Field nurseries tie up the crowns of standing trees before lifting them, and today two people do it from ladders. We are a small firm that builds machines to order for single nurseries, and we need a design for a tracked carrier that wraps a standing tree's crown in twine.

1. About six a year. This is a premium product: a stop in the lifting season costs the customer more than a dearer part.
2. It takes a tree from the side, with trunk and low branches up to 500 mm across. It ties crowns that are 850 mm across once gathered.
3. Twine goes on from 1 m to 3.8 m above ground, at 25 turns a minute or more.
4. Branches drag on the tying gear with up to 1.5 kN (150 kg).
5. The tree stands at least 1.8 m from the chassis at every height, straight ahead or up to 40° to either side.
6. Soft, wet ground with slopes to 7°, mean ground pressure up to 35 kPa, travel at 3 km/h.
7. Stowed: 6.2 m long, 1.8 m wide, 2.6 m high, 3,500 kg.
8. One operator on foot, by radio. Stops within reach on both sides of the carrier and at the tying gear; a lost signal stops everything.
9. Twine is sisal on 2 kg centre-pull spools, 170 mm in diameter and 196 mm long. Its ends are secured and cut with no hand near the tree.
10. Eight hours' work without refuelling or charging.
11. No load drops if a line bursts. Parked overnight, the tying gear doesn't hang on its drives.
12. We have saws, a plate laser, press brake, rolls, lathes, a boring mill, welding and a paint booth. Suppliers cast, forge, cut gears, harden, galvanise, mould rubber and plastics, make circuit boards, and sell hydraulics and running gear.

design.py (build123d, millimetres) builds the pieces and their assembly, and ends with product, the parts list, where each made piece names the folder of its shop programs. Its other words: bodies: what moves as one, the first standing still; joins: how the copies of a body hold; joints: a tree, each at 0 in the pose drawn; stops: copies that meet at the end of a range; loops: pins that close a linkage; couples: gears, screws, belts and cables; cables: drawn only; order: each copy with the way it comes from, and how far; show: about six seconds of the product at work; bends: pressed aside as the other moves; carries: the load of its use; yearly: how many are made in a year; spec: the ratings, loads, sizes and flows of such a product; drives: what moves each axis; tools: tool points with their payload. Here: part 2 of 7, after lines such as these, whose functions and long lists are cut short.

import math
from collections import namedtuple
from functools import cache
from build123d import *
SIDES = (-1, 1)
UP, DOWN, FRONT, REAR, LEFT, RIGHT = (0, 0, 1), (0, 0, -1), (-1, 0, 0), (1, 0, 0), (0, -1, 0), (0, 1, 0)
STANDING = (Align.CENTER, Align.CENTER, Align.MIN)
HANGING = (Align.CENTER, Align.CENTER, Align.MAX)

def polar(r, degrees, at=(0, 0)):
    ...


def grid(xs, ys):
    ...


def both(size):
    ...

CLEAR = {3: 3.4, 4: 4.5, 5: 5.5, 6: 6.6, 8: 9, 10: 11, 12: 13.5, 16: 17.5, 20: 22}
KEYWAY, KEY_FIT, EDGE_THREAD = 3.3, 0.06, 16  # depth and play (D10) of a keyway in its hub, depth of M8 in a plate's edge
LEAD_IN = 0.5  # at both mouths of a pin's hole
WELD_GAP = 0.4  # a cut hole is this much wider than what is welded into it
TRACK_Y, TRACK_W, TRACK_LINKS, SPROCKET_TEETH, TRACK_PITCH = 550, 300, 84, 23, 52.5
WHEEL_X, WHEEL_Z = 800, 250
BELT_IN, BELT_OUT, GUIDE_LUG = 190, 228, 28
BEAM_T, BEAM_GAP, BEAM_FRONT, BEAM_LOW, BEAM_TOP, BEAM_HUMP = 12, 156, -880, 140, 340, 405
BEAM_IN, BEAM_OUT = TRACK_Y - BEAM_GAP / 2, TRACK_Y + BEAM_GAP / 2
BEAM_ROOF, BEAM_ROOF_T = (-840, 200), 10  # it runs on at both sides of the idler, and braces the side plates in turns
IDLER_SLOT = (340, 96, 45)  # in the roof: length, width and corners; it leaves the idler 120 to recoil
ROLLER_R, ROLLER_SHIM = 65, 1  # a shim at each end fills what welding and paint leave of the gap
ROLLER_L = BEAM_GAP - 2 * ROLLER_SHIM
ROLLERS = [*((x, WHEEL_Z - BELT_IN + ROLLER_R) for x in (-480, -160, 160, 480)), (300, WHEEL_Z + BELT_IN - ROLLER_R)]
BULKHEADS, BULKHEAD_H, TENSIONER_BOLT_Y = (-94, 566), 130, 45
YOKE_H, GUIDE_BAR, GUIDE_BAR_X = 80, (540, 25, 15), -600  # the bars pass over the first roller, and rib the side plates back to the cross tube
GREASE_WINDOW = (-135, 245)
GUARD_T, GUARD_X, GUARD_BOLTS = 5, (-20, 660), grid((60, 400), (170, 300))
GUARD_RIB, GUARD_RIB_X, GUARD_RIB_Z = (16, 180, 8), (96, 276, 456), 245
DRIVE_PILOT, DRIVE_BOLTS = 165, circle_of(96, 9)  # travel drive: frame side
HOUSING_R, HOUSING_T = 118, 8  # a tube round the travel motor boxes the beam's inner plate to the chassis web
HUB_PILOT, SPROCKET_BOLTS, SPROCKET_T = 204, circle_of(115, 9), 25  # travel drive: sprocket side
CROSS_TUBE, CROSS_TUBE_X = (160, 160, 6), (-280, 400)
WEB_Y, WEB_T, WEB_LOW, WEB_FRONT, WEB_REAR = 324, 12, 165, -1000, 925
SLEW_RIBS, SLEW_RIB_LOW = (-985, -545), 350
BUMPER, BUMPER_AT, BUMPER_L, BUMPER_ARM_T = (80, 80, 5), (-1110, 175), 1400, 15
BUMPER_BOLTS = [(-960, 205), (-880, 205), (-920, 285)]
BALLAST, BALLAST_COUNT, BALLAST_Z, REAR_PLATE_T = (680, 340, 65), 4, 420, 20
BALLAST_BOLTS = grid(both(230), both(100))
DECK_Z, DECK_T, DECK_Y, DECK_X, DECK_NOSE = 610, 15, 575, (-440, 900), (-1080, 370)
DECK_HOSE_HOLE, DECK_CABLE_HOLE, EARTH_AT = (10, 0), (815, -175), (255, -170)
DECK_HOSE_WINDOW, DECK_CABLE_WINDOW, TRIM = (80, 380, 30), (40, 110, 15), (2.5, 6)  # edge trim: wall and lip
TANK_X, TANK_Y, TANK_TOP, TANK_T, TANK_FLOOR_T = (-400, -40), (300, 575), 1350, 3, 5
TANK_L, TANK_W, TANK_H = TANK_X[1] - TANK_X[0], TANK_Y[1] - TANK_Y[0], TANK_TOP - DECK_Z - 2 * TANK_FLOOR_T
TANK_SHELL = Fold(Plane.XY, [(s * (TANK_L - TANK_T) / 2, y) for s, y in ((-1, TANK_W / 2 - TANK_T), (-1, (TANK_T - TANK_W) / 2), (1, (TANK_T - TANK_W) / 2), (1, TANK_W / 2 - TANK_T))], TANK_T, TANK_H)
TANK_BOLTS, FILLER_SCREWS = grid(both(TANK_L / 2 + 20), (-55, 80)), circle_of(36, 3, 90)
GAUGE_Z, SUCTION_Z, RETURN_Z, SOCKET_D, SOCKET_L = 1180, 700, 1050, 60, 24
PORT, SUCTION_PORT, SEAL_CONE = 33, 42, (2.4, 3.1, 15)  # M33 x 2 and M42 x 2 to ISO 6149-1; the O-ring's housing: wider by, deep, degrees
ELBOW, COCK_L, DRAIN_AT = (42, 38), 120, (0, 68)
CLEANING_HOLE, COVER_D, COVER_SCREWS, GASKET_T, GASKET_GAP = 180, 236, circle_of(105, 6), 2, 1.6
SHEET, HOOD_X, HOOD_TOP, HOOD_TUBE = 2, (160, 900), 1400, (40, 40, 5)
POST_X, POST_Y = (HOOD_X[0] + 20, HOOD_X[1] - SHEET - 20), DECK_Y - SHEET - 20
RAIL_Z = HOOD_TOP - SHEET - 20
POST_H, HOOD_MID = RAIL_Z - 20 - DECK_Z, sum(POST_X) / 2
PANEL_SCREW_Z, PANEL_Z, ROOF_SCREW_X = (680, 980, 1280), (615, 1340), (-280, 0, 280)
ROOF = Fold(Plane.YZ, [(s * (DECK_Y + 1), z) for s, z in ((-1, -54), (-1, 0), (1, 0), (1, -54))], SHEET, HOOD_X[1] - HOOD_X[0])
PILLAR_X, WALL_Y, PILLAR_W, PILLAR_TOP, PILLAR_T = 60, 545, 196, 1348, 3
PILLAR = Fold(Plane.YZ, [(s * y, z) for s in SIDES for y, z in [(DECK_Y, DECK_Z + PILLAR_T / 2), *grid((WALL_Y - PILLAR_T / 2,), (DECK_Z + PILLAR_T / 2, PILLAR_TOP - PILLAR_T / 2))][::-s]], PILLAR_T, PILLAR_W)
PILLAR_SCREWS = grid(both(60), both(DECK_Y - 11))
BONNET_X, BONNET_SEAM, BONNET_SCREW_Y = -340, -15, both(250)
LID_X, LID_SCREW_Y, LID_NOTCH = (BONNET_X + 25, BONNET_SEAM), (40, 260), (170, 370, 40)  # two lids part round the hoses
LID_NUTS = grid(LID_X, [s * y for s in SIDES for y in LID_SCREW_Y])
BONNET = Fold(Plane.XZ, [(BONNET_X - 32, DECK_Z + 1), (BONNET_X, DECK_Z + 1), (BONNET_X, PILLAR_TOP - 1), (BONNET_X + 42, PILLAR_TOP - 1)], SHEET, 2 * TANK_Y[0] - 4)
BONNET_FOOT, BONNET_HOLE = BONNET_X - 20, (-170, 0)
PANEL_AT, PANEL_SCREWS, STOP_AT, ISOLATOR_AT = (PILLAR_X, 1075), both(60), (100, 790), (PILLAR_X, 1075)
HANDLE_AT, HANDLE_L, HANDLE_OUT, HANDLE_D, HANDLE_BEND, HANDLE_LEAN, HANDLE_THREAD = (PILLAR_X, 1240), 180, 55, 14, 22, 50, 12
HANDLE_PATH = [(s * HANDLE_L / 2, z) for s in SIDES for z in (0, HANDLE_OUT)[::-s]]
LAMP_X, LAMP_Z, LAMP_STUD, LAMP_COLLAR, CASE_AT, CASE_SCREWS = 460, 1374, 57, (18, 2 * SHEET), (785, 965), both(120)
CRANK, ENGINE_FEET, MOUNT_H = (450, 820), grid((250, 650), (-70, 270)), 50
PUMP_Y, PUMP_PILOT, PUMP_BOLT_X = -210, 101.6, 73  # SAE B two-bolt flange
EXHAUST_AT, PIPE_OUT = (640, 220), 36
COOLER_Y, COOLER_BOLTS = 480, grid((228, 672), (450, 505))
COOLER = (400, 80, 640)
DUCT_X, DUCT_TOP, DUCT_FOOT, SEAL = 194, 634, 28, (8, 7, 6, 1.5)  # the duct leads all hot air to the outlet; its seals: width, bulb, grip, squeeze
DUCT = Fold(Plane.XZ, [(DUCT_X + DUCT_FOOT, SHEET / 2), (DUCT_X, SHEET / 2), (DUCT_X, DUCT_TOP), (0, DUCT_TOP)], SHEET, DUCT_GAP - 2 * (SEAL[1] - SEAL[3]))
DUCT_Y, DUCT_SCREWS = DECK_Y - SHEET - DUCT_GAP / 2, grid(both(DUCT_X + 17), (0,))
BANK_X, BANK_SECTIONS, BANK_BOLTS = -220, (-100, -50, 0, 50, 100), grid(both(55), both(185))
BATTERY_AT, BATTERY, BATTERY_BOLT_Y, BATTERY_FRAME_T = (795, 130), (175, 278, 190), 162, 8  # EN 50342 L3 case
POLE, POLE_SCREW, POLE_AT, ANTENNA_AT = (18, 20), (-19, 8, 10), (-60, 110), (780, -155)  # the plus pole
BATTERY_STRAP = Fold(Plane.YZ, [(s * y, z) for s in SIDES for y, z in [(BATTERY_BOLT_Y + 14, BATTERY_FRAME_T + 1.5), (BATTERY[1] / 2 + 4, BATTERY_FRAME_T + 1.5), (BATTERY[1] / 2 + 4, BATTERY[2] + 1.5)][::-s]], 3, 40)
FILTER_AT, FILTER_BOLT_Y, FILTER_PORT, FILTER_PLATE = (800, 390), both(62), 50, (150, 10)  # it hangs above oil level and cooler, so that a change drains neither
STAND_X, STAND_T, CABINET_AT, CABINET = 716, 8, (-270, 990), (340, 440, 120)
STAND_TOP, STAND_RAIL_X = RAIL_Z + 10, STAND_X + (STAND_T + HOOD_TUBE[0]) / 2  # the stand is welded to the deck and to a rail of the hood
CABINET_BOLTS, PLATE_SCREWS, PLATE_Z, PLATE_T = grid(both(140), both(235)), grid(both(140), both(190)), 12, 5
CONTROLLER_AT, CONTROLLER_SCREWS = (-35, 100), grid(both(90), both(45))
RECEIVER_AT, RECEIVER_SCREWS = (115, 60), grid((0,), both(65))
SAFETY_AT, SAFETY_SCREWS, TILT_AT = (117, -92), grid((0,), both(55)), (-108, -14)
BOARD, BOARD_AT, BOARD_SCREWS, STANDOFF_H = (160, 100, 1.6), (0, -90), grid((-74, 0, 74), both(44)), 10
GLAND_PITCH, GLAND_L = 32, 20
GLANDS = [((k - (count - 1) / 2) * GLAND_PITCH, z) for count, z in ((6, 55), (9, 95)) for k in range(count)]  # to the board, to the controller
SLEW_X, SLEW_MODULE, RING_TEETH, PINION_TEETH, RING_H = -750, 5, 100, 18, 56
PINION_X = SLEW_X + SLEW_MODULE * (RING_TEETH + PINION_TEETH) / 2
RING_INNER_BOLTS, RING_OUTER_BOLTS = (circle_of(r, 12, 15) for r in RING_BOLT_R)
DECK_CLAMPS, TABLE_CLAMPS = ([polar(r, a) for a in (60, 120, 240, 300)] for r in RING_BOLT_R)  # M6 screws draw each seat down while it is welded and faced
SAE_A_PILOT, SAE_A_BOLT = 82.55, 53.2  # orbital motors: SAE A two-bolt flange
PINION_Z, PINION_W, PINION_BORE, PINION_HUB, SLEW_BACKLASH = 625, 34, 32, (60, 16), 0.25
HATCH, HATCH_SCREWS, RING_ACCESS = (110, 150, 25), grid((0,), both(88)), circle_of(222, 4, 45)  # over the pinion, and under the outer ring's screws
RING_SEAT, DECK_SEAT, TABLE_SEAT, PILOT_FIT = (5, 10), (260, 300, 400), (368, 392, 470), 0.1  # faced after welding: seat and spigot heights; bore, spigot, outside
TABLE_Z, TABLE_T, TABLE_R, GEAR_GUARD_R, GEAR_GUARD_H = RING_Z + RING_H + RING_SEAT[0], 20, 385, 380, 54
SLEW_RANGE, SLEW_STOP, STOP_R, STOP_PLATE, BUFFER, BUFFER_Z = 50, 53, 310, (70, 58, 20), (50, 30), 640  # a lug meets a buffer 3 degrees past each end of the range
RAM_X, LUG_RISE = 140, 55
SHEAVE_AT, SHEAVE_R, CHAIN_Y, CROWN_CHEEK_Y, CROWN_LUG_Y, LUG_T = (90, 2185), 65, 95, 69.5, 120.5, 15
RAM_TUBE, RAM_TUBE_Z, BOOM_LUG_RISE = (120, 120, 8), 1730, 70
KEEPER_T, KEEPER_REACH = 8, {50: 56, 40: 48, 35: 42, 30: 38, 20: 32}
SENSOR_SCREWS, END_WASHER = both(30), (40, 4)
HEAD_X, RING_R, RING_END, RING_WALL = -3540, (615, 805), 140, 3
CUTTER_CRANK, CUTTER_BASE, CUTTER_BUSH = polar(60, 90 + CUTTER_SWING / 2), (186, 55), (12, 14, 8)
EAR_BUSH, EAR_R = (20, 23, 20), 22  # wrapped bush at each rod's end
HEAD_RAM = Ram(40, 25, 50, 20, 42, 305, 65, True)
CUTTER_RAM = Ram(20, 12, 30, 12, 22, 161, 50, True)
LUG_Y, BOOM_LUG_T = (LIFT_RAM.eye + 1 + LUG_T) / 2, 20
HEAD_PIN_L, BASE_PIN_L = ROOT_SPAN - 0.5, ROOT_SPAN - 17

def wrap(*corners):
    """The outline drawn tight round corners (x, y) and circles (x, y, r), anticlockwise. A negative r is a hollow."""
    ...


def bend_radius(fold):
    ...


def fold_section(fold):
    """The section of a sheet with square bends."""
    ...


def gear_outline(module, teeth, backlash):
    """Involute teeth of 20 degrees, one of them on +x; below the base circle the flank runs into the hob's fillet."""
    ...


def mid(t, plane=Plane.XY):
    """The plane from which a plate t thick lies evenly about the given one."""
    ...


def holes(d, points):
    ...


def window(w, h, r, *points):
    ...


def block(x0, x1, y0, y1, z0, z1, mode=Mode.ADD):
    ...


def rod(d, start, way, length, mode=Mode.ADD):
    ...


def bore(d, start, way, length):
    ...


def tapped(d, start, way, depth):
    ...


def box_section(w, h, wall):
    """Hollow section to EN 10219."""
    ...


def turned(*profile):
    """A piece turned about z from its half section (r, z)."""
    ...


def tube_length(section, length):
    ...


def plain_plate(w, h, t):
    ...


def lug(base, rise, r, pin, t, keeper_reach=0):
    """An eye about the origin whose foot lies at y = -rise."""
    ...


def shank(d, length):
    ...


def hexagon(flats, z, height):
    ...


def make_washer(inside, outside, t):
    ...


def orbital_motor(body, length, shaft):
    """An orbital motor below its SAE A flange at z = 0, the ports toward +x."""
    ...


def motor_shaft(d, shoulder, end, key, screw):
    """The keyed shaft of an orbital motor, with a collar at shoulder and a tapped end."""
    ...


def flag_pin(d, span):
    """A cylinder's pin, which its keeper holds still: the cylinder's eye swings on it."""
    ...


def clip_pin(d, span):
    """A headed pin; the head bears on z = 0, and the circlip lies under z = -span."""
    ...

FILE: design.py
@cache
def make_fork_pin():
    return clip_pin(20, HEAD_RAM.eye)


@cache
def make_cutter_pin():
    return clip_pin(CUTTER_RAM.pin, CUTTER_RAM.eye)


@cache
def make_base_pin():  # from the root's top through a head cylinder's fork
    return flag_pin(20, BASE_PIN_L)


def wrapped_bush(inside, outside, length):
    a, b = inside / 2, outside / 2
    with BuildPart() as liner:
        add(turned((a + 0.4, 0), (b - 0.36, 0), (b, 1), (b, length - 1), (b - 0.36, length), (a + 0.4, length), (a, length - 0.4), (a, 0.4)))
        block(*both(0.186), -outside, 0, 0, length, mode=Mode.SUBTRACT)  # the joint
    return liner.part


@cache
def make_ear_bush():
    return wrapped_bush(*EAR_BUSH)


@cache
def make_cutter_bush():
    return wrapped_bush(*CUTTER_BUSH)


@cache
def make_end_washer():
    with BuildPart() as washer:
        with BuildSketch():
            Circle(END_WASHER[0] / 2)
            holes(CLEAR[8], [(0, 0)])
        extrude(amount=END_WASHER[1])
    return washer.part


@cache
def make_cylinder_lug():
    return lug(76, LUG_RISE, 32, 30, LUG_T)


@cache
def make_boom_cylinder_lug():
    return lug(86, BOOM_LUG_RISE, 38, 35, BOOM_LUG_T, KEEPER_REACH[35])


# ================================================================ undercarriage
def on_belt(links):
    """The place so many links along the belt from the sprocket's rearmost point; its x points outward."""
    r = SPROCKET_TEETH * TRACK_PITCH / math.tau
    half = 2 * WHEEL_X + math.pi * r
    turns, s = divmod(links * 2 * half / TRACK_LINKS + math.pi * r / 2, half)
    bent = min(s, math.pi * r)
    return Rot(0, 0, 180 * turns) * Pos(WHEEL_X - (s - bent), 0) * Rot(0, 0, math.degrees(bent / r) - 90)


@cache
def make_track():
    with BuildPart() as track:
        with BuildSketch(mid(TRACK_W)):
            SlotCenterToCenter(2 * WHEEL_X, 2 * BELT_OUT)
            SlotCenterToCenter(2 * WHEEL_X, 2 * BELT_IN, mode=Mode.SUBTRACT)
        extrude(amount=TRACK_W)
        with BuildSketch(mid(34)):  # the sprocket's teeth enter between the steel cores
            with Locations(*[on_belt(k + 0.5) * Pos(BELT_IN + 8, 0) for k in range(TRACK_LINKS)]):
                Rectangle(34, 31)
        extrude(amount=34, mode=Mode.SUBTRACT)
        for first, z in enumerate((-TRACK_W / 2, 8)):  # staggered tread bars
            with BuildSketch(Plane.XY.offset(z)):
                with Locations(*[on_belt(k) for k in range(first, TRACK_LINKS, 2)]):
                    Polygon((BELT_OUT - 6, -33), (WHEEL_Z, -21), (WHEEL_Z, 21), (BELT_OUT - 6, 33), align=None)
                SlotCenterToCenter(2 * WHEEL_X, 2 * WHEEL_Z, mode=Mode.INTERSECT)
            extrude(amount=TRACK_W / 2 - 8)
        with BuildSketch(Plane.XY.offset(-41), Plane.XY.offset(19)):  # guide lugs
            with Locations(*[on_belt(k) for k in range(TRACK_LINKS)]):
                Polygon((BELT_IN - GUIDE_LUG, -7), (BELT_IN + 2, -13), (BELT_IN + 2, 13), (BELT_IN - GUIDE_LUG, 7), align=None)
        extrude(amount=22)
    return track.part


@cache
def make_sprocket():
    with BuildPart() as sprocket:
        with BuildSketch(mid(SPROCKET_T)):
            Circle(BELT_IN - 0.1)
            with PolarLocations(BELT_IN, SPROCKET_TEETH, 180 / SPROCKET_TEETH):
                Polygon((-4, -13), (10, -10), (22, -4.5), (22, 4.5), (10, 10), (-4, 13), align=None)
            holes(HUB_PILOT + 0.1, [(0, 0)])
            holes(CLEAR[12], SPROCKET_BOLTS)
        extrude(amount=SPROCKET_T)
    return sprocket.part


HUB_FACE = BEAM_GAP / 2 - SPROCKET_T / 2


@cache
def make_travel_motor():  # z points outward from the beam's inner plate
    with BuildPart() as motor:
        add(turned((0, -110), (74, -110), (80, -104), (80, -BEAM_T), (DRIVE_PILOT / 2, -BEAM_T + 1), (DRIVE_PILOT / 2, 0), (107, 0), (107, 20), (60, 20), (60, 110), (70, 110), (70, 130), (0, 130)))
        block(-55, 55, -45, 45, -132, -110)  # counterbalance valve and ports
        for p in DRIVE_BOLTS:
            bore(12, (*p, 0), UP, 20)
    return motor.part


@cache
def make_travel_hub():
    cap = HUB_PILOT / 2
    with BuildPart() as hub:
        add(turned((60.05, 21), (105, 21), (105, HUB_FACE - 20), (128, HUB_FACE - 20), (128, HUB_FACE), (cap, HUB_FACE), (cap, 182), (cap - 6, 188), (84, 188), (84, 184), (0, 184), (0, 130.1), (70.1, 130.1), (70.1, 109.9), (60.05, 109.9)))
        for p in SPROCKET_BOLTS:
            bore(12, (*p, HUB_FACE), DOWN, 20)
        for y in both(55):  # oil plugs
            rod(22, (0, y, 184), UP, 4)
    return hub.part


@cache
def make_roller_shell():
    half = [(20.05, 74), (40, 74), (ROLLER_R - 3, 70), (ROLLER_R, 67), (ROLLER_R, 46), (33, 43)]
    return turned(*half, *[(r, -z) for r, z in half[::-1]], (20.05, -10.1), (26.1, -10.1), (26.1, 10.1), (20.05, 10.1))


@cache
def make_roller_shaft():
    end = ROLLER_L / 2
    return turned((0, end - 30), (8, end - 30), (8, end), (20, end), (20, 10), (26, 10), (26, -10), (20, -10), (20, -end), (8, -end), (8, 30 - end), (0, 30 - end))


@cache
def make_idler_wheel():
    rim = BELT_IN - GUIDE_LUG - 0.2
    half = [(22.55, 49.8), (50, 49.8), (56, 14), (rim - 24, 14), (rim - 18, 42), (rim, 42), (rim, 17.5), (BELT_IN - 0.1, 17.5)]
    return turned(*half, *[(r, -z) for r, z in half[::-1]])


@cache
def make_idler_yoke():
    with BuildPart() as yoke:
        block(-45, 225, *both(BEAM_GAP / 2 - 1), *both(YOKE_H / 2))
        block(-45, 200, -50, 50, *both(YOKE_H / 2), mode=Mode.SUBTRACT)
        rod(45, (0, -50, 0), RIGHT, 100)
    return yoke.part


TENSIONER_END = BULKHEADS[0] - BEAM_T / 2 + WHEEL_X


@cache
def make_track_tensioner():  # recoil spring round a grease cylinder
    with BuildPart() as unit:
        rod(64, (225, 0, 0), REAR, TENSIONER_END - 240)
        for x in (225, 590):
            rod(108, (x, 0, 0), REAR, 15)
        with Locations(*[Location((253 + 36 * k, 0, 0), (0, 90, 0)) for k in range(10)]):
            Torus(42, 12)
        block(TENSIONER_END - 15, TENSIONER_END, -62, 62, -36, 36)
        rod(14, (WHEEL_X + GREASE_WINDOW[0], -52, 0), RIGHT, 104)  # grease valves
        for y in both(TENSIONER_BOLT_Y):
            bore(12, (TENSIONER_END, y, 0), FRONT, 15)
    return unit.part


def beam_outline(*rear):
    with BuildSketch() as side:
        add(wrap((BEAM_FRONT + 20, BEAM_LOW + 20, 20), *rear, (480, BEAM_HUMP - 40, 40), (150, BEAM_HUMP - 40, 40), (-60, BEAM_TOP + 100, -100), (BEAM_FRONT + 40, BEAM_TOP - 40, 40)))
        with Locations(*[(x, z + 12) for x, z in ROLLERS[:4]]):
            RectangleRounded(90, 84, 28)
        holes(CLEAR[16], ROLLERS)
    return side.sketch


@cache
def make_beam_inner_plate():
    with BuildPart() as plate:
        with BuildSketch(mid(BEAM_T)):
            add(beam_outline((640, BEAM_LOW - 100, -100), (WHEEL_X, WHEEL_Z, 135)))
            holes(DRIVE_PILOT + 0.3, [(WHEEL_X, WHEEL_Z)])
            holes(CLEAR[12], [(WHEEL_X + x, WHEEL_Z + z) for x, z in DRIVE_BOLTS])
        extrude(amount=BEAM_T)
    return plate.part


@cache
def make_beam_outer_plate():
    with BuildPart() as plate:
        with BuildSketch(mid(BEAM_T)):
            add(beam_outline((570, BEAM_LOW + 12, 12), (562, BEAM_TOP - 10, 20)))
            window(64, 64, 14, GREASE_WINDOW)
            holes(24, [(-310, 200)])  # drain
            holes(10, GUARD_BOLTS)
        extrude(amount=BEAM_T)
    return plate.part


@cache
def make_beam_roof():
    length = BEAM_ROOF[1] - BEAM_ROOF[0]
    with BuildPart() as roof:
        with BuildSketch(mid(BEAM_ROOF_T)):
            Rectangle(length, BEAM_GAP)
            window(2 * IDLER_SLOT[0], *IDLER_SLOT[1:], (-length / 2, 0))
        extrude(amount=BEAM_ROOF_T)
    return roof.part


@cache
def make_beam_bulkhead():  # drawn about the tensioner's axis
    with BuildPart() as plate:
        with BuildSketch(mid(BEAM_T)):
            with Locations((0, BEAM_TOP - 2 * BEAM_ROOF_T - WHEEL_Z)):
                Rectangle(BEAM_GAP, BULKHEAD_H - 10, align=(Align.CENTER, Align.MAX))
            holes(CLEAR[12], grid(both(TENSIONER_BOLT_Y), (0,)))
        extrude(amount=BEAM_T)
    return plate.part


@cache
def make_idler_guide():
    with BuildPart() as bar:
        Box(GUIDE_BAR[1], GUIDE_BAR[2], GUIDE_BAR[0])
    return bar.part


@cache
def make_roller_guard():
    with BuildPart() as guard:
        with BuildSketch(mid(GUARD_T)):
            add(wrap((GUARD_X[0] + 30, 125, 30), (GUARD_X[1] - 110, 125, 30), (GUARD_X[1] - 30, 190, 30), (GUARD_X[1] - 30, 300, 30), (540, 325, 30), (GUARD_X[0] + 30, 315, 30)))
            holes(CLEAR[10], GUARD_BOLTS)
            holes(38, ROLLERS[2:4])
        extrude(amount=GUARD_T)
    return guard.part


@cache
def make_guard_rib():
    return plain_plate(*GUARD_RIB)


HOUSING_L = BEAM_IN - BEAM_T - WEB_Y - WEB_T / 2


@cache
def make_drive_housing():
    return make_washer(2 * (HOUSING_R - HOUSING_T), 2 * HOUSING_R, HOUSING_L)


@cache
def make_cross_tube():
    return tube_length(CROSS_TUBE, 2 * (BEAM_IN - BEAM_T))


@cache
def make_chassis_web():
    top = DECK_Z - DECK_T
    with BuildPart() as web:
        with BuildSketch(mid(WEB_T)):
            add(wrap((WEB_FRONT + 20, WEB_LOW, 20), (600, WEB_LOW - 120, -100), (WHEEL_X, WHEEL_Z, WEB_REAR - WHEEL_X), (WEB_REAR, top), (WEB_FRONT, top)))
            holes(2 * (HOUSING_R - HOUSING_T), [(WHEEL_X, WHEEL_Z)])
            window(CROSS_TUBE[0] + WELD_GAP, CROSS_TUBE[1] + WELD_GAP, 2 * CROSS_TUBE[2] + WELD_GAP / 2, *grid(CROSS_TUBE_X, (WHEEL_Z,)))
            window(300, 190, 60, (40, 380))
            window(260, 110, 40, (-760, 450))
            holes(44, [ROLLERS[4]])  # reaches the top roller's bolt
            holes(CLEAR[12], BUMPER_BOLTS)
        extrude(amount=WEB_T)
    return web.part


@cache
def make_slew_rib():
    with BuildPart() as rib:
        with BuildSketch(mid(WEB_T)):
            Rectangle(2 * WEB_Y - WEB_T, DECK_Z - DECK_T - SLEW_RIB_LOW, align=(Align.CENTER, Align.MIN))
            window(170, 100, 40, (-140, 100), (140, 100))
        extrude(amount=WEB_T)
    return rib.part


@cache
def make_rear_plate():
    with BuildPart() as plate:
        with BuildSketch(mid(REAR_PLATE_T)):
            RectangleRounded(BALLAST[0] + 10, BALLAST[1] + 10, 12)
            holes(20, BALLAST_BOLTS)
        extrude(amount=REAR_PLATE_T)
    return plate.part


@cache
def make_ballast_plate():
    with BuildPart() as plate:
        with BuildSketch(mid(BALLAST[2])):
            RectangleRounded(*BALLAST[:2], 30)
            holes(CLEAR[20], BALLAST_BOLTS)
        extrude(amount=BALLAST[2])
    return plate.part


def tank_place(side):
    return Pos(sum(TANK_X) / 2, side * sum(TANK_Y) / 2, DECK_Z) * Rot(0, 0, 90 + 90 * side)


DECK_THREADS = {
    6: [*((PILLAR_X + x, y) for x, y in PILLAR_SCREWS), *grid((BONNET_FOOT,), BONNET_SCREW_Y), *((CRANK[0] + x, DUCT_Y + y) for x, y in DUCT_SCREWS)],
    8: [EARTH_AT, *((BATTERY_AT[0], BATTERY_AT[1] + y) for y in both(BATTERY_BOLT_Y))],
    10: [*(tuple((tank_place(s) * Pos(p)).position)[:2] for s in SIDES for p in TANK_BOLTS), *COOLER_BOLTS, *((BANK_X + x, y) for x, y in BANK_BOLTS)],
    12: ENGINE_FEET,
}


@cache
def make_deck():
    (x0, x1), (nose, y) = DECK_X, DECK_NOSE
    with BuildPart() as deck:
        with BuildSketch(mid(DECK_T)):
            add(wrap((x1, -DECK_Y), (x1, DECK_Y), (x0 + 15, DECK_Y - 15, 15), (x0 - 60, y + 60, -60), (nose + 120, y - 120, 120), (nose + 120, 120 - y, 120), (x0 - 60, -y - 60, -60), (x0 + 15, 15 - DECK_Y, 15)))
            holes(DECK_SEAT[0] - 16, [(SLEW_X, 0)])
            holes(CLEAR[12], [(SLEW_X + x, y) for x, y in RING_INNER_BOLTS])
            holes(6, [(SLEW_X + x, y) for x, y in DECK_CLAMPS])
            holes(SAE_A_PILOT + 0.3, [(PINION_X, 0)])
            holes(CLEAR[12], grid((PINION_X,), both(SAE_A_BOLT)))
            holes(24, [(SLEW_X + x, y) for x, y in RING_ACCESS])
            window(*DECK_HOSE_WINDOW, DECK_HOSE_HOLE)
            window(*DECK_CABLE_WINDOW, DECK_CABLE_HOLE)
            holes(SOCKET_D + 10, [tuple((tank_place(s) * Pos(DRAIN_AT)).position)[:2] for s in SIDES])
            window(220, 260, 40, (CRANK[0], 100))  # under the sump
            for d, points in DECK_THREADS.items():
                holes(d, points)
        extrude(amount=DECK_T)
    return deck.part


@cache
def make_bumper():
    return tube_length(BUMPER, BUMPER_L)


@cache
def make_bumper_arm():
    x, z = BUMPER_AT[0] + BUMPER[0] / 2, BUMPER_AT[1]
    with BuildPart() as arm:
        with BuildSketch(mid(BUMPER_ARM_T)):
            add(wrap((x, z - 32), (*BUMPER_BOLTS[1], 32), (*BUMPER_BOLTS[2], 32), (x, z + 32)))
            holes(12, BUMPER_BOLTS)
        extrude(amount=BUMPER_ARM_T)
    return arm.part


# ================================================================ housing
def folded(fold):
    with BuildPart() as sheet:
        with BuildSketch(mid(fold.width, fold.plane)):
            add(fold_section(fold))
        extrude(amount=fold.width)
    return sheet.part


TANK_MID = DECK_Z + TANK_FLOOR_T + TANK_H / 2


@cache
def make_tank_shell():
    with BuildPart() as shell:
        add(folded(TANK_SHELL))
        bore(SOCKET_D - 7 + WELD_GAP, (0, 0, GAUGE_Z - TANK_MID), LEFT, TANK_W)
    return shell.part


@cache
def make_tank_back():
    with BuildPart() as back:
        with BuildSketch(mid(TANK_T)):
            Rectangle(TANK_L, TANK_H)
            holes(SOCKET_D - 7 + WELD_GAP, grid((0,), (SUCTION_Z - TANK_MID, RETURN_Z - TANK_MID)))
        extrude(amount=TANK_T)
    return back.part


@cache
def make_tank_lid():
    with BuildPart() as lid:
        with BuildSketch():
            RectangleRounded(TANK_L, TANK_W, 4)
            holes(CLEANING_HOLE, [(0, 0)])
            holes(6, COVER_SCREWS)
        extrude(amount=TANK_FLOOR_T)
    return lid.part


@cache
def make_tank_gasket():
    with BuildPart() as gasket:
        with BuildSketch(mid(GASKET_T)):
            Circle(COVER_D / 2)
            holes(CLEANING_HOLE, [(0, 0)])
            holes(CLEAR[6], COVER_SCREWS)
        extrude(amount=GASKET_T)
    return gasket.part


@cache
def make_tank_cover():
    with BuildPart() as cover:
        with BuildSketch():
            Circle(COVER_D / 2)
            holes(52, [(0, 0)])
            holes(5, FILLER_SCREWS)
            holes(CLEAR[6], COVER_SCREWS)
        extrude(amount=TANK_FLOOR_T)
    return cover.part


@cache
def make_tank_floor():
    with BuildPart() as floor:
        with BuildSketch():
            RectangleRounded(TANK_L, TANK_W, 4)
            with Locations(*{(0, y) for _, y in TANK_BOLTS}):
                RectangleRounded(TANK_L + 76, 44, 12)
            holes(CLEAR[10], TANK_BOLTS)
            holes(SOCKET_D - 7 + WELD_GAP, [DRAIN_AT])
        extrude(amount=TANK_FLOOR_T)
    return floor.part


def socket(port):
    """Its shoulder lies on the wall at z = 0."""
    r, top, (wider, deep, degrees) = SOCKET_D / 2, SOCKET_L - 6, SEAL_CONE
    mouth = (port + wider) / 2
    floor = round(mouth - deep * math.tan(math.radians(degrees)), 2)
    return turned((port / 2, -6), (r - 4, -6), (r - 3.5, -5.5), (r - 3.5, 0), (r, 0), (r, top - 1), (r - 1, top), (mouth, top), (floor, top - deep), (port / 2, top - deep - (floor - port / 2)))


@cache
def make_tank_socket():
    return socket(PORT)


@cache
def make_suction_socket():
    return socket(SUCTION_PORT)


def elbow(port, passage, hose, lever=0):
    """Its hose leaves toward +x. With a lever, on the side +y or -y, it has a ball cock, drawn open."""
    half, reach = max(passage / 2 + 7, 12), COCK_L if lever else ELBOW[0]
    with BuildPart() as fitting:
        add(hexagon(port + 8, 0, 12))
        rod(port, (0, 0, 0), DOWN, 18)
        block(-half, half, -half, half, 12, ELBOW[1] + half)
        rod(hose + 4, (0, 0, ELBOW[1]), REAR, reach)
        if lever:
            rod(2 * half + 6, (35, 0, ELBOW[1]), REAR, 50)
            rod(12, (60, 0, ELBOW[1]), (0, lever, 0), half + 18)
            block(50, 150, lever * (half + 14), lever * (half + 18), ELBOW[1] - 10, ELBOW[1] + 10)
        bore(passage, (0, 0, -18), UP, ELBOW[1] + 18 + passage / 2)
        bore(passage, (0, 0, ELBOW[1]), REAR, reach - 2)
    return fitting.part


@cache
def make_suction_cock():
    return elbow(SUCTION_PORT, 32, 42, -1)


@cache
def make_tank_fitting():
    return elbow(PORT, 19, 26)


@cache
def make_fuel_cock():
    return elbow(PORT, 8, 12, 1)


@cache
def make_fuel_elbow():
    return elbow(PORT, 6, 10)


@cache
def make_drain_plug():
    with BuildPart() as plug:
        add(hexagon(41, 0, 12))
        rod(PORT, (0, 0, 0), DOWN, 18)
    return plug.part


@cache
def make_sight_glass():
    with BuildPart() as glass:
        add(hexagon(41, 0, 9))
        rod(PORT, (0, 0, 0), DOWN, 14)
        with Locations((0, 0, 9)):
            Cone(16, 11, 3, align=STANDING)
    return glass.part


@cache
def make_filler_cap():
    with BuildPart() as cap:
        add(turned((22, -40), (25, -40), (25, 0), (43, 0), (43, 2), (25, 2), (25, 14), (29, 14), (29, 38), (25, 42), (0, 42), (0, 36), (22, 36)))
        for p in FILLER_SCREWS:
            bore(CLEAR[5], (*p, 0), UP, 2)
    return cap.part


@cache
def make_hood_post():  # stands on z = 0, tapped on +x and -y
    with BuildPart() as post:
        with BuildSketch():
            box_section(*HOOD_TUBE)
        extrude(amount=POST_H)
        for z in PANEL_SCREW_Z:
            for way in (REAR, LEFT):
                bore(5, (0, 0, z - DECK_Z), way, HOOD_TUBE[0])
    return post.part


@cache
def make_hood_side_rail():  # tapped on +y, which is its top
    length = POST_X[1] - POST_X[0] + HOOD_TUBE[0]
    with BuildPart() as rail:
        add(tube_length(HOOD_TUBE, length))
        for x in ROOF_SCREW_X:
            bore(5, (0, 0, x), RIGHT, HOOD_TUBE[1])
        bore(CLEAR[8], (-HOOD_TUBE[0], LAMP_Z - RAIL_Z, LAMP_X - HOOD_MID), REAR, 2 * HOOD_TUBE[0])
    return rail.part


@cache
def make_hood_cross_rail():
    return tube_length(HOOD_TUBE, 2 * POST_Y - HOOD_TUBE[0])


def side_panel_outline():
    with BuildSketch() as panel:
        with Locations((sum(HOOD_X) / 2, sum(PANEL_Z) / 2)):
            RectangleRounded(HOOD_X[1] - HOOD_X[0], PANEL_Z[1] - PANEL_Z[0], 4)
        holes(CLEAR[6], grid(POST_X, PANEL_SCREW_Z))  # wide for M5: the frame is welded
    return panel.sketch


@cache
def make_service_panel():
    with BuildPart() as panel:
        with BuildSketch(mid(SHEET)):
            add(side_panel_outline())
            holes(CLEAR[6], [(CASE_AT[0], CASE_AT[1] + z) for z in CASE_SCREWS])
        extrude(amount=SHEET)
    return panel.part


@cache
def make_cooler_panel():
    with BuildPart() as panel:
        with BuildSketch(mid(SHEET)):
            add(side_panel_outline())
            with Locations((CRANK[0], 935)):  # air outlet, inside the duct
                with GridLocations(190, 20, 2, 29):
                    SlotOverall(180, 10, mode=Mode.SUBTRACT)
        extrude(amount=SHEET)
    return panel.part


@cache
def make_rear_panel():
    with BuildPart() as panel:
        with BuildSketch(mid(SHEET)):
            with Locations((0, PANEL_Z[0])):
                RectangleRounded(2 * (DECK_Y - SHEET), HOOD_TOP - SHEET - PANEL_Z[0], 4, align=(Align.CENTER, Align.MIN))
            holes(CLEAR[6], grid(both(POST_Y), PANEL_SCREW_Z))
            with Locations((190, 1090)):  # air inlet
                with GridLocations(260, 20, 2, 25):
                    SlotOverall(240, 10, mode=Mode.SUBTRACT)
        extrude(amount=SHEET)
    return panel.part


ROOF_AT = (sum(HOOD_X) / 2, 0, HOOD_TOP - SHEET / 2)


@cache
def make_roof():
    with BuildPart() as roof:
        add(folded(ROOF))
        with BuildSketch(mid(SHEET)):
            with Locations(*[(HOOD_MID + x - ROOF_AT[0], y) for x, y in grid(ROOF_SCREW_X, both(POST_Y))]):
                Circle(CLEAR[6] / 2)
            with Locations((EXHAUST_AT[0] - ROOF_AT[0], EXHAUST_AT[1])):
                Circle(32)
            with Locations((ANTENNA_AT[0] - ROOF_AT[0], ANTENNA_AT[1])):
                Circle(22.3 / 2)
        extrude(amount=SHEET, mode=Mode.SUBTRACT)
        bore(LAMP_COLLAR[0] + 1, (LAMP_X - ROOF_AT[0], -2 * DECK_Y, LAMP_Z - ROOF_AT[2]), RIGHT, 4 * DECK_Y)
    return roof.part


@cache
def make_pillar_cover():
    with BuildPart() as cover:
        add(folded(PILLAR))
        for x, y in PILLAR_SCREWS:
            bore(CLEAR[6], (x, y, DECK_Z), UP, PILLAR_T)
        for x, y in LID_NUTS[4:]:  # clinch nuts
            bore(8.75, (x - PILLAR_X, y, PILLAR_TOP), DOWN, PILLAR_T)
        for way in (LEFT, RIGHT):
            bore(22.3, (STOP_AT[0] - PILLAR_X, 0, STOP_AT[1]), way, DECK_Y)
            bore(22.3, (0, 0, PANEL_AT[1]), way, DECK_Y)
        for x in PANEL_SCREWS:
            bore(CLEAR[6], (x, 0, PANEL_AT[1]), LEFT, DECK_Y)
        for s in SIDES:
            x, z = polar(s * HANDLE_L / 2, HANDLE_LEAN, (0, HANDLE_AT[1]))
            bore(CLEAR[6], (x, 0, z), LEFT, DECK_Y)
    return cover.part


@cache
def make_valve_bonnet():
    with BuildPart() as bonnet:
        add(folded(BONNET))
        for y in BONNET_SCREW_Y:
            bore(CLEAR[6], (BONNET_FOOT, y, DECK_Z), UP, SHEET)
        for p in LID_NUTS[:4]:  # clinch nuts
            bore(8.75, (*p, PILLAR_TOP), DOWN, SHEET)
    return bonnet.part


@cache
def make_bonnet_lid():  # the left one
    with BuildPart() as lid:
        with BuildSketch(mid(SHEET)):
            with Locations((sum(LID_X) / 2, -0.5)):
                RectangleRounded(LID_X[1] - LID_X[0] + 36, BONNET.width / 2 - 0.5, 4, align=(Align.CENTER, Align.MAX))
            window(*LID_NOTCH, BONNET_HOLE)
            holes(CLEAR[6] + 0.4, [p for p in LID_NUTS if p[1] < 0])
        extrude(amount=SHEET)
    return lid.part


@cache
def make_antenna():
    return turned((0, -16), (11, -16), (11, 0), (28, 0), (28, 8), (22, 15), (0, 17))


@cache
def make_grab_handle():
    with BuildPart() as handle:
        with BuildLine(Plane.XZ) as path:
            FilletPolyline(*HANDLE_PATH, radius=HANDLE_BEND)
        with BuildSketch():
            with Locations((-HANDLE_L / 2, 0)):
                Circle(HANDLE_D / 2)
        sweep(path=path.line)
        for x in both(HANDLE_L / 2):
            tapped(6, (x, 0, 0), UP, HANDLE_THREAD)
    return handle.part


@cache
def make_control_panel():
    with BuildPart() as panel:
        with BuildSketch():
            RectangleRounded(170, 90, 8)
        extrude(amount=26)
        block(-70, 10, -28, 28, 24, 26, mode=Mode.SUBTRACT)  # display
        rod(28, (48, 0, 26), UP, 8)  # key switch
        rod(18, (0, 0, 0), DOWN, 22)  # plug
        for x in PANEL_SCREWS:
            bore(6, (x, 0, 0), UP, 14)
    return panel.part


@cache
def make_stop_button():  # 22 mm, with two contact blocks
    with BuildPart() as button:
        add(turned((0, -47), (10.5, -47), (10.5, -14), (11, -13), (11, 0), (14.75, 0), (14.75, 11), (9, 11), (9, 20), (20, 20), (20, 30), (16, 37), (8, 39), (0, 39)))
    return button.part


@cache
def make_isolator():
    with BuildPart() as switch:
        add(turned((0, -40), (10.5, -40), (10.5, -14), (11, -13), (11, 0), (30, 0), (30, 22), (0, 22)))
        block(-28, 28, -7, 7, 22, 44)
    return switch.part


@cache
def make_panel_nut():  # M22 x 1.5
    with BuildPart() as nut:
        add(hexagon(28, 0, 6))
        Hole(11)
    return nut.part


@cache
def make_lamp():
    with BuildPart() as lamp:
        add(turned((0, 0), (20, 0), (40, 6), (40, 24), (30, 30), (0, 33)))
        rod(LAMP_COLLAR[0], (0, 0, 0), DOWN, LAMP_COLLAR[1])  # passes the roof and bears on the rail
        shank(8, LAMP_STUD)  # hollow, for its lead
    return lamp.part


@cache
def make_manual_case():
    with BuildPart() as case:
        with BuildSketch():
            RectangleRounded(160, 330, 12)
        extrude(amount=20)
        fillet(case.edges().group_by(Axis.Z)[-1], 5)
        for y in CASE_SCREWS:
            bore(6, (0, y, 0), UP, 14)
    return case.part


FOOT_Z = DECK_Z + MOUNT_H - CRANK[1]


@cache
def make_engine():
    with BuildPart() as engine:
        with BuildSketch(Plane.XZ.offset(130)):  # crankcase, block and head
            add(wrap((-80, -140, 20), (80, -140, 20), (105, -30, 20), (80, 300, 20), (-80, 300, 20), (-105, -30, 20)))
        extrude(amount=-460)
        with BuildSketch(Plane.XY.offset(320)):  # rocker cover
            with Locations((0, 100)):
                RectangleRounded(130, 420, 30)
        extrude(amount=55)
        rod(356, (0, -130, 0), LEFT, -130 - PUMP_Y)  # SAE 5 flywheel housing
        bore(PUMP_PILOT + 0.05, (0, PUMP_Y, 0), RIGHT, 62)
        for x in both(PUMP_BOLT_X):
            bore(12, (x, PUMP_Y, 0), RIGHT, 26)
        rod(130, (0, 330, 0), RIGHT, 30)  # crank pulley
        rod(100, (0, 330, 140), RIGHT, 45)  # water pump
        rod(124, (-160, 190, 210), RIGHT, 150)  # alternator
        rod(90, (-145, -130, 70), RIGHT, 190)  # starter
        block(-160, -88, -120, -40, 135, 195)  # start and glow relays, with their fuse
        block(100, 160, -20, 150, 40, 150)  # injection pump
        block(90, 150, -60, 260, 215, 265)  # exhaust manifold
        block(-135, -90, -60, 170, 270, 330)  # inlet manifold
        for x, y in ENGINE_FEET:
            s = math.copysign(1, x - CRANK[0])
            block(s * 80, x - CRANK[0] + s * 30, y - 35, y + 35, FOOT_Z, FOOT_Z + 12)
            block(s * 80, s * 135, y - 35, y + 35, FOOT_Z, -30)
            bore(CLEAR[12], (x - CRANK[0], y, FOOT_Z), UP, 12)
    return engine.part


@cache
def make_engine_fan():
    with BuildPart() as fan:
        Cylinder(50, 34)
        with PolarLocations(104, 7):
            Box(118, 62, 3, rotation=(28, 0, 0))
    return fan.part


@cache
def make_air_filter():
    with BuildPart() as filter_:
        rod(136, (-120, -150, 450), RIGHT, 300)
        fillet(filter_.edges().filter_by(GeomType.CIRCLE), 14)
        rod(44, (-115, 60, 330), UP, 80)
        rod(50, (-120, -150, 450), LEFT, 50)
    return filter_.part


@cache
def make_silencer():
    x, y = EXHAUST_AT[0] - CRANK[0], EXHAUST_AT[1]
    with BuildPart() as silencer:
        rod(130, (x, -10, 360), RIGHT, 340)
        fillet(silencer.edges().filter_by(GeomType.CIRCLE), 14)
        rod(20, (x, -10, 360), LEFT, 14)  # heat shield toward the cabinet
        block(x - 50, x + 70, -24, -22, 285, 435)
        rod(40, (130, 20, 265), UP, 40)
        block(112, 160, 0, 40, 300, 340)
        rod(42, (x, y, 400), UP, HOOD_TOP + PIPE_OUT - CRANK[1] - 400)
        bore(38, (x, y, 420), UP, 300)
    return silencer.part

@cache
def make_rain_cap():  # a weighted flap that the exhaust lifts, drawn shut; its skirt covers the roof's hole
    with BuildPart() as cap:
        add(turned((21, -24), (23, -24), (23, -18), (50, -28), (50, -26), (23, -15), (23, 0), (25, 0), (25, 2), (0, 2), (0, 0), (21, 0)))
        block(22, 60, -2, 2, -10, 2)
        rod(12, (32, -7, -5), RIGHT, 14)
    return cap.part


@cache
def make_engine_mount():
    with BuildPart() as mount:
        Cylinder(37.5, MOUNT_H, align=STANDING)
        shank(12, 20)
        rod(12, (0, 0, MOUNT_H), UP, 32)
    return mount.part


@cache
def make_pump():  # z points away from the engine
    with BuildPart() as pump:
        with BuildSketch():
            add(wrap((-PUMP_BOLT_X, 0, 16), (0, -58, 2), (PUMP_BOLT_X, 0, 16), (0, 58, 2)))
            Circle(58)
            holes(CLEAR[12], grid(both(PUMP_BOLT_X), (0,)))
        extrude(amount=14)
        with BuildSketch(Plane.XY.offset(14)):
            RectangleRounded(112, 150, 26)
        extrude(amount=190)
        block(-30, 30, 75, 110, 90, 190)  # load-sensing regulator
        rod(PUMP_PILOT, (0, 0, 0), DOWN, 9)
        rod(22, (0, 0, -9), DOWN, 32)  # 13-tooth spline
    return pump.part


@cache
def make_pump_coupling():
    with BuildPart() as coupling:
        add(turned((11, -12), (11, -44), (0, -44), (0, -62), (46, -62), (46, -48), (26, -44), (26, -12)))
    return coupling.part


@cache
def make_cooler():  # radiator and oil cooler, with the fan's shroud
    with BuildPart() as cooler:
        Box(*COOLER, align=STANDING)
        block(-190, 190, -95, -40, 160, 540)
        bore(366, (0, -40, 350), LEFT, 55)  # 17 clear of the blades, for the engine rocks on its mounts
        with Locations(*[(0, 38, 70 + 20 * k) for k in range(26)]):
            Box(370, 8, 10, mode=Mode.SUBTRACT)
        block(-240, 240, -46, 42, 0, 6)
        rod(44, (120, 0, 640), UP, 22)
        for x, y in COOLER_BOLTS:
            bore(CLEAR[10], (x - CRANK[0], y - COOLER_Y, 0), UP, 6)
    return cooler.part


@cache
def make_cooler_duct():  # one half
    with BuildPart() as duct:
        add(folded(DUCT))
        bore(CLEAR[6], (*DUCT_SCREWS[1], 0), UP, SHEET)
    return duct.part


@cache
def make_duct_seal():  # drawn about the duct's edge, its bulb toward -y; the bulb is drawn full
    (width, bulb, grip, _), r, foot = SEAL, SHEET / 2 + bend_radius(DUCT), 7
    with BuildPart() as seal:
        for half, start, deep, mode in ((width / 2, -grip, grip + bulb, Mode.ADD), (SHEET / 2, -grip, grip, Mode.SUBTRACT)):
            with BuildSketch(Plane.XZ.offset(start)):
                x, z = DUCT_X - r, DUCT_TOP - r
                add(wrap((DUCT_X + half, foot), (x, z, r + half), (-x, z, r + half), (-DUCT_X - half, foot)))
                with Locations((0, DUCT_TOP - half)):
                    RectangleRounded(2 * (DUCT_X - half), 2 * DUCT_TOP, max(r - half, 0.5), align=(Align.CENTER, Align.MAX), mode=Mode.SUBTRACT)
            extrude(amount=deep, mode=mode)
    return seal.part


@cache
def make_valve_bank():
    with BuildPart() as bank:
        block(-70, 70, -200, 200, 0, 12)
        for s in SIDES:  # inlet and end sections
            block(-60, 60, s * 124, s * 168, 12, 130)
        for y in BANK_SECTIONS:
            block(-60, 60, y - 24, y + 24, 12, 120)
            rod(40, (-100, y, 60), REAR, 200)  # proportional solenoids
            for x in both(28):
                rod(26, (x, y, 120), UP, 22)
        block(-50, 50, -124, 124, 12, 110)
        for p in BANK_BOLTS:
            bore(CLEAR[10], (*p, 0), UP, 12)
    return bank.part


@cache
def make_return_filter():
    with BuildPart() as filter_:
        with BuildSketch():
            RectangleRounded(70, 150, 10)
            holes(CLEAR[8], grid((0,), FILTER_BOLT_Y))
        extrude(amount=10)
        block(-45, 45, -45, 45, 10, 75)
        rod(96, (0, 0, 75), UP, 180)
    return filter_.part


@cache
def make_filter_plate():  # between two rails of the hood, drawn about the filter
    with BuildPart() as plate:
        with BuildSketch():
            with Locations(((STAND_RAIL_X + POST_X[1]) / 2 - FILTER_AT[0], 0)):
                RectangleRounded(POST_X[1] - STAND_RAIL_X, FILTER_PLATE[0], 4)
            holes(8, grid((0,), FILTER_BOLT_Y))
        extrude(amount=FILTER_PLATE[1])
    return plate.part


@cache
def make_battery():
    with BuildPart() as battery:
        with BuildSketch():
            RectangleRounded(*BATTERY[:2], 6)
        extrude(amount=BATTERY[2])
        fillet(battery.edges().group_by(Axis.Z)[-1], 4)
        x, low = POLE_AT[0], BATTERY[2] - POLE[1]
        for y in both(POLE_AT[1]):  # the poles stand in recesses
            block(x - 30, x + 26, y - 30, y + 30, low, BATTERY[2], mode=Mode.SUBTRACT)
            rod(POLE[0], (x, y, low), UP, POLE[1])
    return battery.part


@cache
def make_fuse_box():  # drawn about the pole that its slit terminal grips
    x, y, z = POLE_SCREW
    with BuildPart() as box:
        rod(26, (0, 0, 0), UP, POLE[1] - 2)
        block(x - 7, 0, -y, y, 0, POLE[1] - 2)
        block(10, 24, -6, 6, 0, POLE[1] + 2)
        bore(POLE[0], (0, 0, 0), UP, POLE[1])
        block(x - 7, 0, -1, 1, 0, POLE[1], mode=Mode.SUBTRACT)
        bore(CLEAR[6], (x, 0, z), RIGHT, y)
        bore(6, (x, 0, z), LEFT, y)
        block(-25, 30, -95, 20, POLE[1] + 2, POLE[1] + 30)
    return box.part


@cache
def make_battery_frame():
    with BuildPart() as frame:
        with BuildSketch():
            RectangleRounded(BATTERY[0] + 24, 2 * BATTERY_BOLT_Y + 32, 12)
            window(BATTERY[0] + 0.6, BATTERY[1] + 0.6, 6, (0, 0))
            holes(CLEAR[8], grid((0,), both(BATTERY_BOLT_Y)))
        extrude(amount=BATTERY_FRAME_T)
    return frame.part


@cache
def make_battery_strap():
    with BuildPart() as strap:
        add(folded(BATTERY_STRAP))
        for y in both(BATTERY_BOLT_Y):
            bore(CLEAR[8], (0, y, BATTERY_FRAME_T), UP, BATTERY_STRAP.t)
    return strap.part


@cache
def make_cabinet_stand():  # drawn about the cabinet's middle
    foot, top = DECK_Z - CABINET_AT[1], STAND_TOP - CABINET_AT[1]
    with BuildPart() as stand:
        with BuildSketch(mid(STAND_T)):
            add(wrap((-170, foot), (170, foot), (160, top - 10, 10), (-160, top - 10, 10)))
            window(220, 550, 40, (0, -85))
            holes(8, CABINET_BOLTS)
        extrude(amount=STAND_T)
    return stand.part


@cache
def make_cabinet():
    w, h, deep = CABINET
    with BuildPart() as cabinet:
        with BuildSketch():
            RectangleRounded(w, h, 8)
        extrude(amount=deep)
        block(*both(w / 2 - 3), *both(h / 2 - 3), 3, deep, mode=Mode.SUBTRACT)
        with BuildSketch():  # wall lugs
            with Locations(*CABINET_BOLTS):
                RectangleRounded(30, 34, 6)
            holes(CLEAR[8], CABINET_BOLTS)
        extrude(amount=3)
        for p in PLATE_SCREWS:
            rod(16, (*p, 3), UP, PLATE_Z - 3)
            bore(6, (*p, 2), UP, PLATE_Z)
        for x, z in GLANDS:
            rod(26, (x, -h / 2, z), LEFT, GLAND_L)
            bore(15, (x, -h / 2 - GLAND_L, z), RIGHT, GLAND_L + 4)
        rod(18, (RECEIVER_AT[0], h / 2, 60), RIGHT, GLAND_L)  # for the antenna's lead
        bore(6, (RECEIVER_AT[0], h / 2 + GLAND_L, 60), LEFT, GLAND_L + 4)
        with Locations(*[(x, y, deep) for x, y in LID_SCREWS]):
            Box(18, 18, 20, align=HANGING)
            Cylinder(3, 16, align=HANGING, mode=Mode.SUBTRACT)
    return cabinet.part


LID_SCREWS = grid(both(CABINET[0] / 2 - 11), both(CABINET[1] / 2 - 11))


@cache
def make_cabinet_lid():
    with BuildPart() as lid:
        with BuildSketch():
            RectangleRounded(*CABINET[:2], 8)
            holes(CLEAR[6], LID_SCREWS)
        extrude(amount=3)
    return lid.part


def shifted(points, at):
    return [(at[0] + x, at[1] + y) for x, y in points]


UNIT_SCREWS = shifted(CONTROLLER_SCREWS, CONTROLLER_AT) + shifted(RECEIVER_SCREWS, RECEIVER_AT) + shifted(SAFETY_SCREWS, SAFETY_AT)


@cache
def make_mounting_plate():
    with BuildPart() as plate:
        with BuildSketch():
            RectangleRounded(298, 406, 6)
            holes(CLEAR[6], PLATE_SCREWS)
            holes(6, shifted(grid(SENSOR_SCREWS, (0,)), TILT_AT))
            holes(5, UNIT_SCREWS)
            holes(3, shifted(BOARD_SCREWS, BOARD_AT))
        extrude(amount=PLATE_T)
    return plate.part


@cache
def make_controller():
    with BuildPart() as unit:
        with BuildSketch():
            RectangleRounded(200, 120, 8)
            holes(CLEAR[5], CONTROLLER_SCREWS)
        extrude(amount=5)
        block(-78, 78, -60, 60, 5, 44)
        block(-55, 55, -78, -60, 12, 38)  # keyed 55-pole plug
    return unit.part


@cache
def make_receiver():
    with BuildPart() as unit:
        with BuildSketch():
            RectangleRounded(56, 150, 8)
            holes(CLEAR[5], RECEIVER_SCREWS)
        extrude(amount=5)
        block(-28, 28, -54, 54, 5, 46)
    return unit.part


@cache
def make_safety_relay():
    with BuildPart() as unit:
        with BuildSketch():
            RectangleRounded(46, 126, 6)
            holes(CLEAR[5], SAFETY_SCREWS)
        extrude(amount=5)
        block(-23, 23, -45, 45, 5, 70)
    return unit.part


@cache
def make_standoff():  # M3, 5.5 across flats
    with BuildPart() as standoff:
        Cylinder(0.59 * 5.5, STANDOFF_H, align=STANDING)
        chamfer(standoff.edges().filter_by(GeomType.CIRCLE), 0.44)
        with BuildSketch():
            RegularPolygon(2.75, 6, major_radius=False, rotation=30)
        extrude(amount=STANDOFF_H, mode=Mode.INTERSECT)
        bore(3, (0, 0, STANDOFF_H), DOWN, 6)
        add(turned((0, 0), (0, -6), (1.2, -6), (1.5, -5.7), (1.5, -0.75), (1.175, -0.75), (1.175, 0)))
    return standoff.part


@cache
def make_relay_board():
    with BuildPart() as board:
        with BuildSketch():
            Rectangle(*BOARD[:2])
            holes(3.2, BOARD_SCREWS)
        extrude(amount=BOARD[2])
    return board.part


# ================================================================ slew
@cache
def make_slewing_ring():  # the inner ring, with its row of balls
    with BuildPart() as ring:
        add(turned((150, 0), (195, 0), (195, 20), (204, 28), (195, 36), (195, 46), (150, 46)))
        for p in RING_INNER_BOLTS:
            bore(12, (*p, 0), UP, 26)
    return ring.part


@cache
def make_slewing_gear():
    with BuildPart() as gear:
        with BuildSketch(Plane.XY.offset(10)):
            add(gear_outline(SLEW_MODULE, RING_TEETH, SLEW_BACKLASH))
            holes(CLEAR[12], RING_OUTER_BOLTS)
        extrude(amount=RING_H - 10)
        add(turned((0, 0), (195.1, 0), (195.1, 19.95), (204.15, 28), (195.1, 36.05), (195.1, RING_H), (0, RING_H)), mode=Mode.SUBTRACT)
        bore(TABLE_SEAT[1], (0, 0, RING_H), DOWN, 6)
        for p in RING_OUTER_BOLTS:
            bore(20, (*p, 10), UP, 13)
    return gear.part


def ring_seat(sizes, bolts, clamps):
    """A pad for one ring of the bearing, with the spigot that centres it."""
    inside, spigot, outside = sizes
    with BuildPart() as seat:
        with BuildSketch():
            Circle((spigot - PILOT_FIT) / 2)
        extrude(amount=RING_SEAT[1])
        chamfer(seat.edges().sort_by(Axis.Z)[-1], LEAD_IN)
        with BuildSketch():
            Circle(outside / 2)
            holes(CLEAR[12], bolts)
            holes(CLEAR[6], clamps)
        extrude(amount=RING_SEAT[0])
        bore(inside, (0, 0, 0), UP, RING_SEAT[1])
    return seat.part


@cache
def make_deck_seat():
    return ring_seat(DECK_SEAT, RING_INNER_BOLTS, DECK_CLAMPS)


@cache
def make_table_seat():
    return ring_seat(TABLE_SEAT, RING_OUTER_BOLTS, TABLE_CLAMPS)


@cache
def make_slew_lug():
    return plain_plate(*STOP_PLATE)


@cache
def make_buffer_post():
    with BuildPart() as post:
        add(plain_plate(*STOP_PLATE))
        bore(10, (0, BUFFER_Z - DECK_Z - STOP_PLATE[1] / 2, -STOP_PLATE[2]), UP, 2 * STOP_PLATE[2])
    return post.part


@cache
def make_slew_buffer():
    with BuildPart() as buffer:
        Cylinder(BUFFER[0] / 2, BUFFER[1], align=STANDING)
        fillet(buffer.edges().sort_by(Axis.Z)[-1], 4)
        shank(10, 28)
    return buffer.part


SLEW_KEY, WHEEL_KEY = (10, 8, 45, 5), (8, 7, 32, 4)  # width, height, length, depth in the shaft
SLEW_FLANGE_Z = DECK_Z - DECK_T


@cache
def make_slew_motor():  # with its spring brake and encoder
    with BuildPart() as motor:
        add(orbital_motor(104, 170, PINION_BORE))
        rod(120, (0, 0, -170), DOWN, 45)
        rod(44, (0, 0, -215), DOWN, 22)
        for y in both(SAE_A_BOLT):
            bore(12, (0, y, 0), DOWN, 16)
    return motor.part


@cache
def make_slew_shaft():
    return motor_shaft(PINION_BORE, PINION_Z - PINION_HUB[1] - SLEW_FLANGE_Z, PINION_Z + PINION_W - 0.5 - SLEW_FLANGE_Z, SLEW_KEY, 8)


@cache
def make_slew_pinion():
    with BuildPart() as pinion:
        with BuildSketch():
            add(gear_outline(SLEW_MODULE, PINION_TEETH, SLEW_BACKLASH))
        extrude(amount=PINION_W)
        rod(PINION_HUB[0], (0, 0, 0), DOWN, PINION_HUB[1])
        with BuildSketch():
            Circle(PINION_BORE / 2)
            Rectangle(PINION_BORE / 2 + KEYWAY, SLEW_KEY[0] + KEY_FIT, align=(Align.MIN, Align.CENTER))
        extrude(amount=PINION_W, both=True, mode=Mode.SUBTRACT)
    return pinion.part


@cache
def make_turntable():
    with BuildPart() as table:
        with BuildSketch(mid(TABLE_T)):
            Circle(TABLE_R)
            holes(240, [(0, 0)])
            holes(12, RING_OUTER_BOLTS)
            holes(6, TABLE_CLAMPS)
            window(*HATCH, (PINION_X - SLEW_X, 0))
            holes(6, shifted(HATCH_SCREWS, (PINION_X - SLEW_X, 0)))
        extrude(amount=TABLE_T)
    return table.part


@cache
def make_pinion_hatch():
    with BuildPart() as hatch:
        with BuildSketch():
            RectangleRounded(HATCH[0] + 24, HATCH[1] + 52, HATCH[2])
            holes(CLEAR[6], HATCH_SCREWS)
        extrude(amount=TANK_T)
    return hatch.part


@cache
def make_gear_guard():
    with BuildPart() as guard:
        with BuildSketch():
            Circle(GEAR_GUARD_R)
            Circle(GEAR_GUARD_R - RING_WALL, mode=Mode.SUBTRACT)
        extrude(amount=GEAR_GUARD_H)
    return guard.part


# ================================================================ mast
def channel(section, length):
    """A channel that stands on z = 0, its back on y = 0."""
    w, h, wall = section
    with BuildPart() as bar:
        with BuildSketch():
            Rectangle(w, h, align=(Align.CENTER, Align.MIN))
            with Locations((0, wall)):
                Rectangle(w - 2 * wall, h, align=(Align.CENTER, Align.MIN), mode=Mode.SUBTRACT)
        extrude(amount=length)
    return bar.part
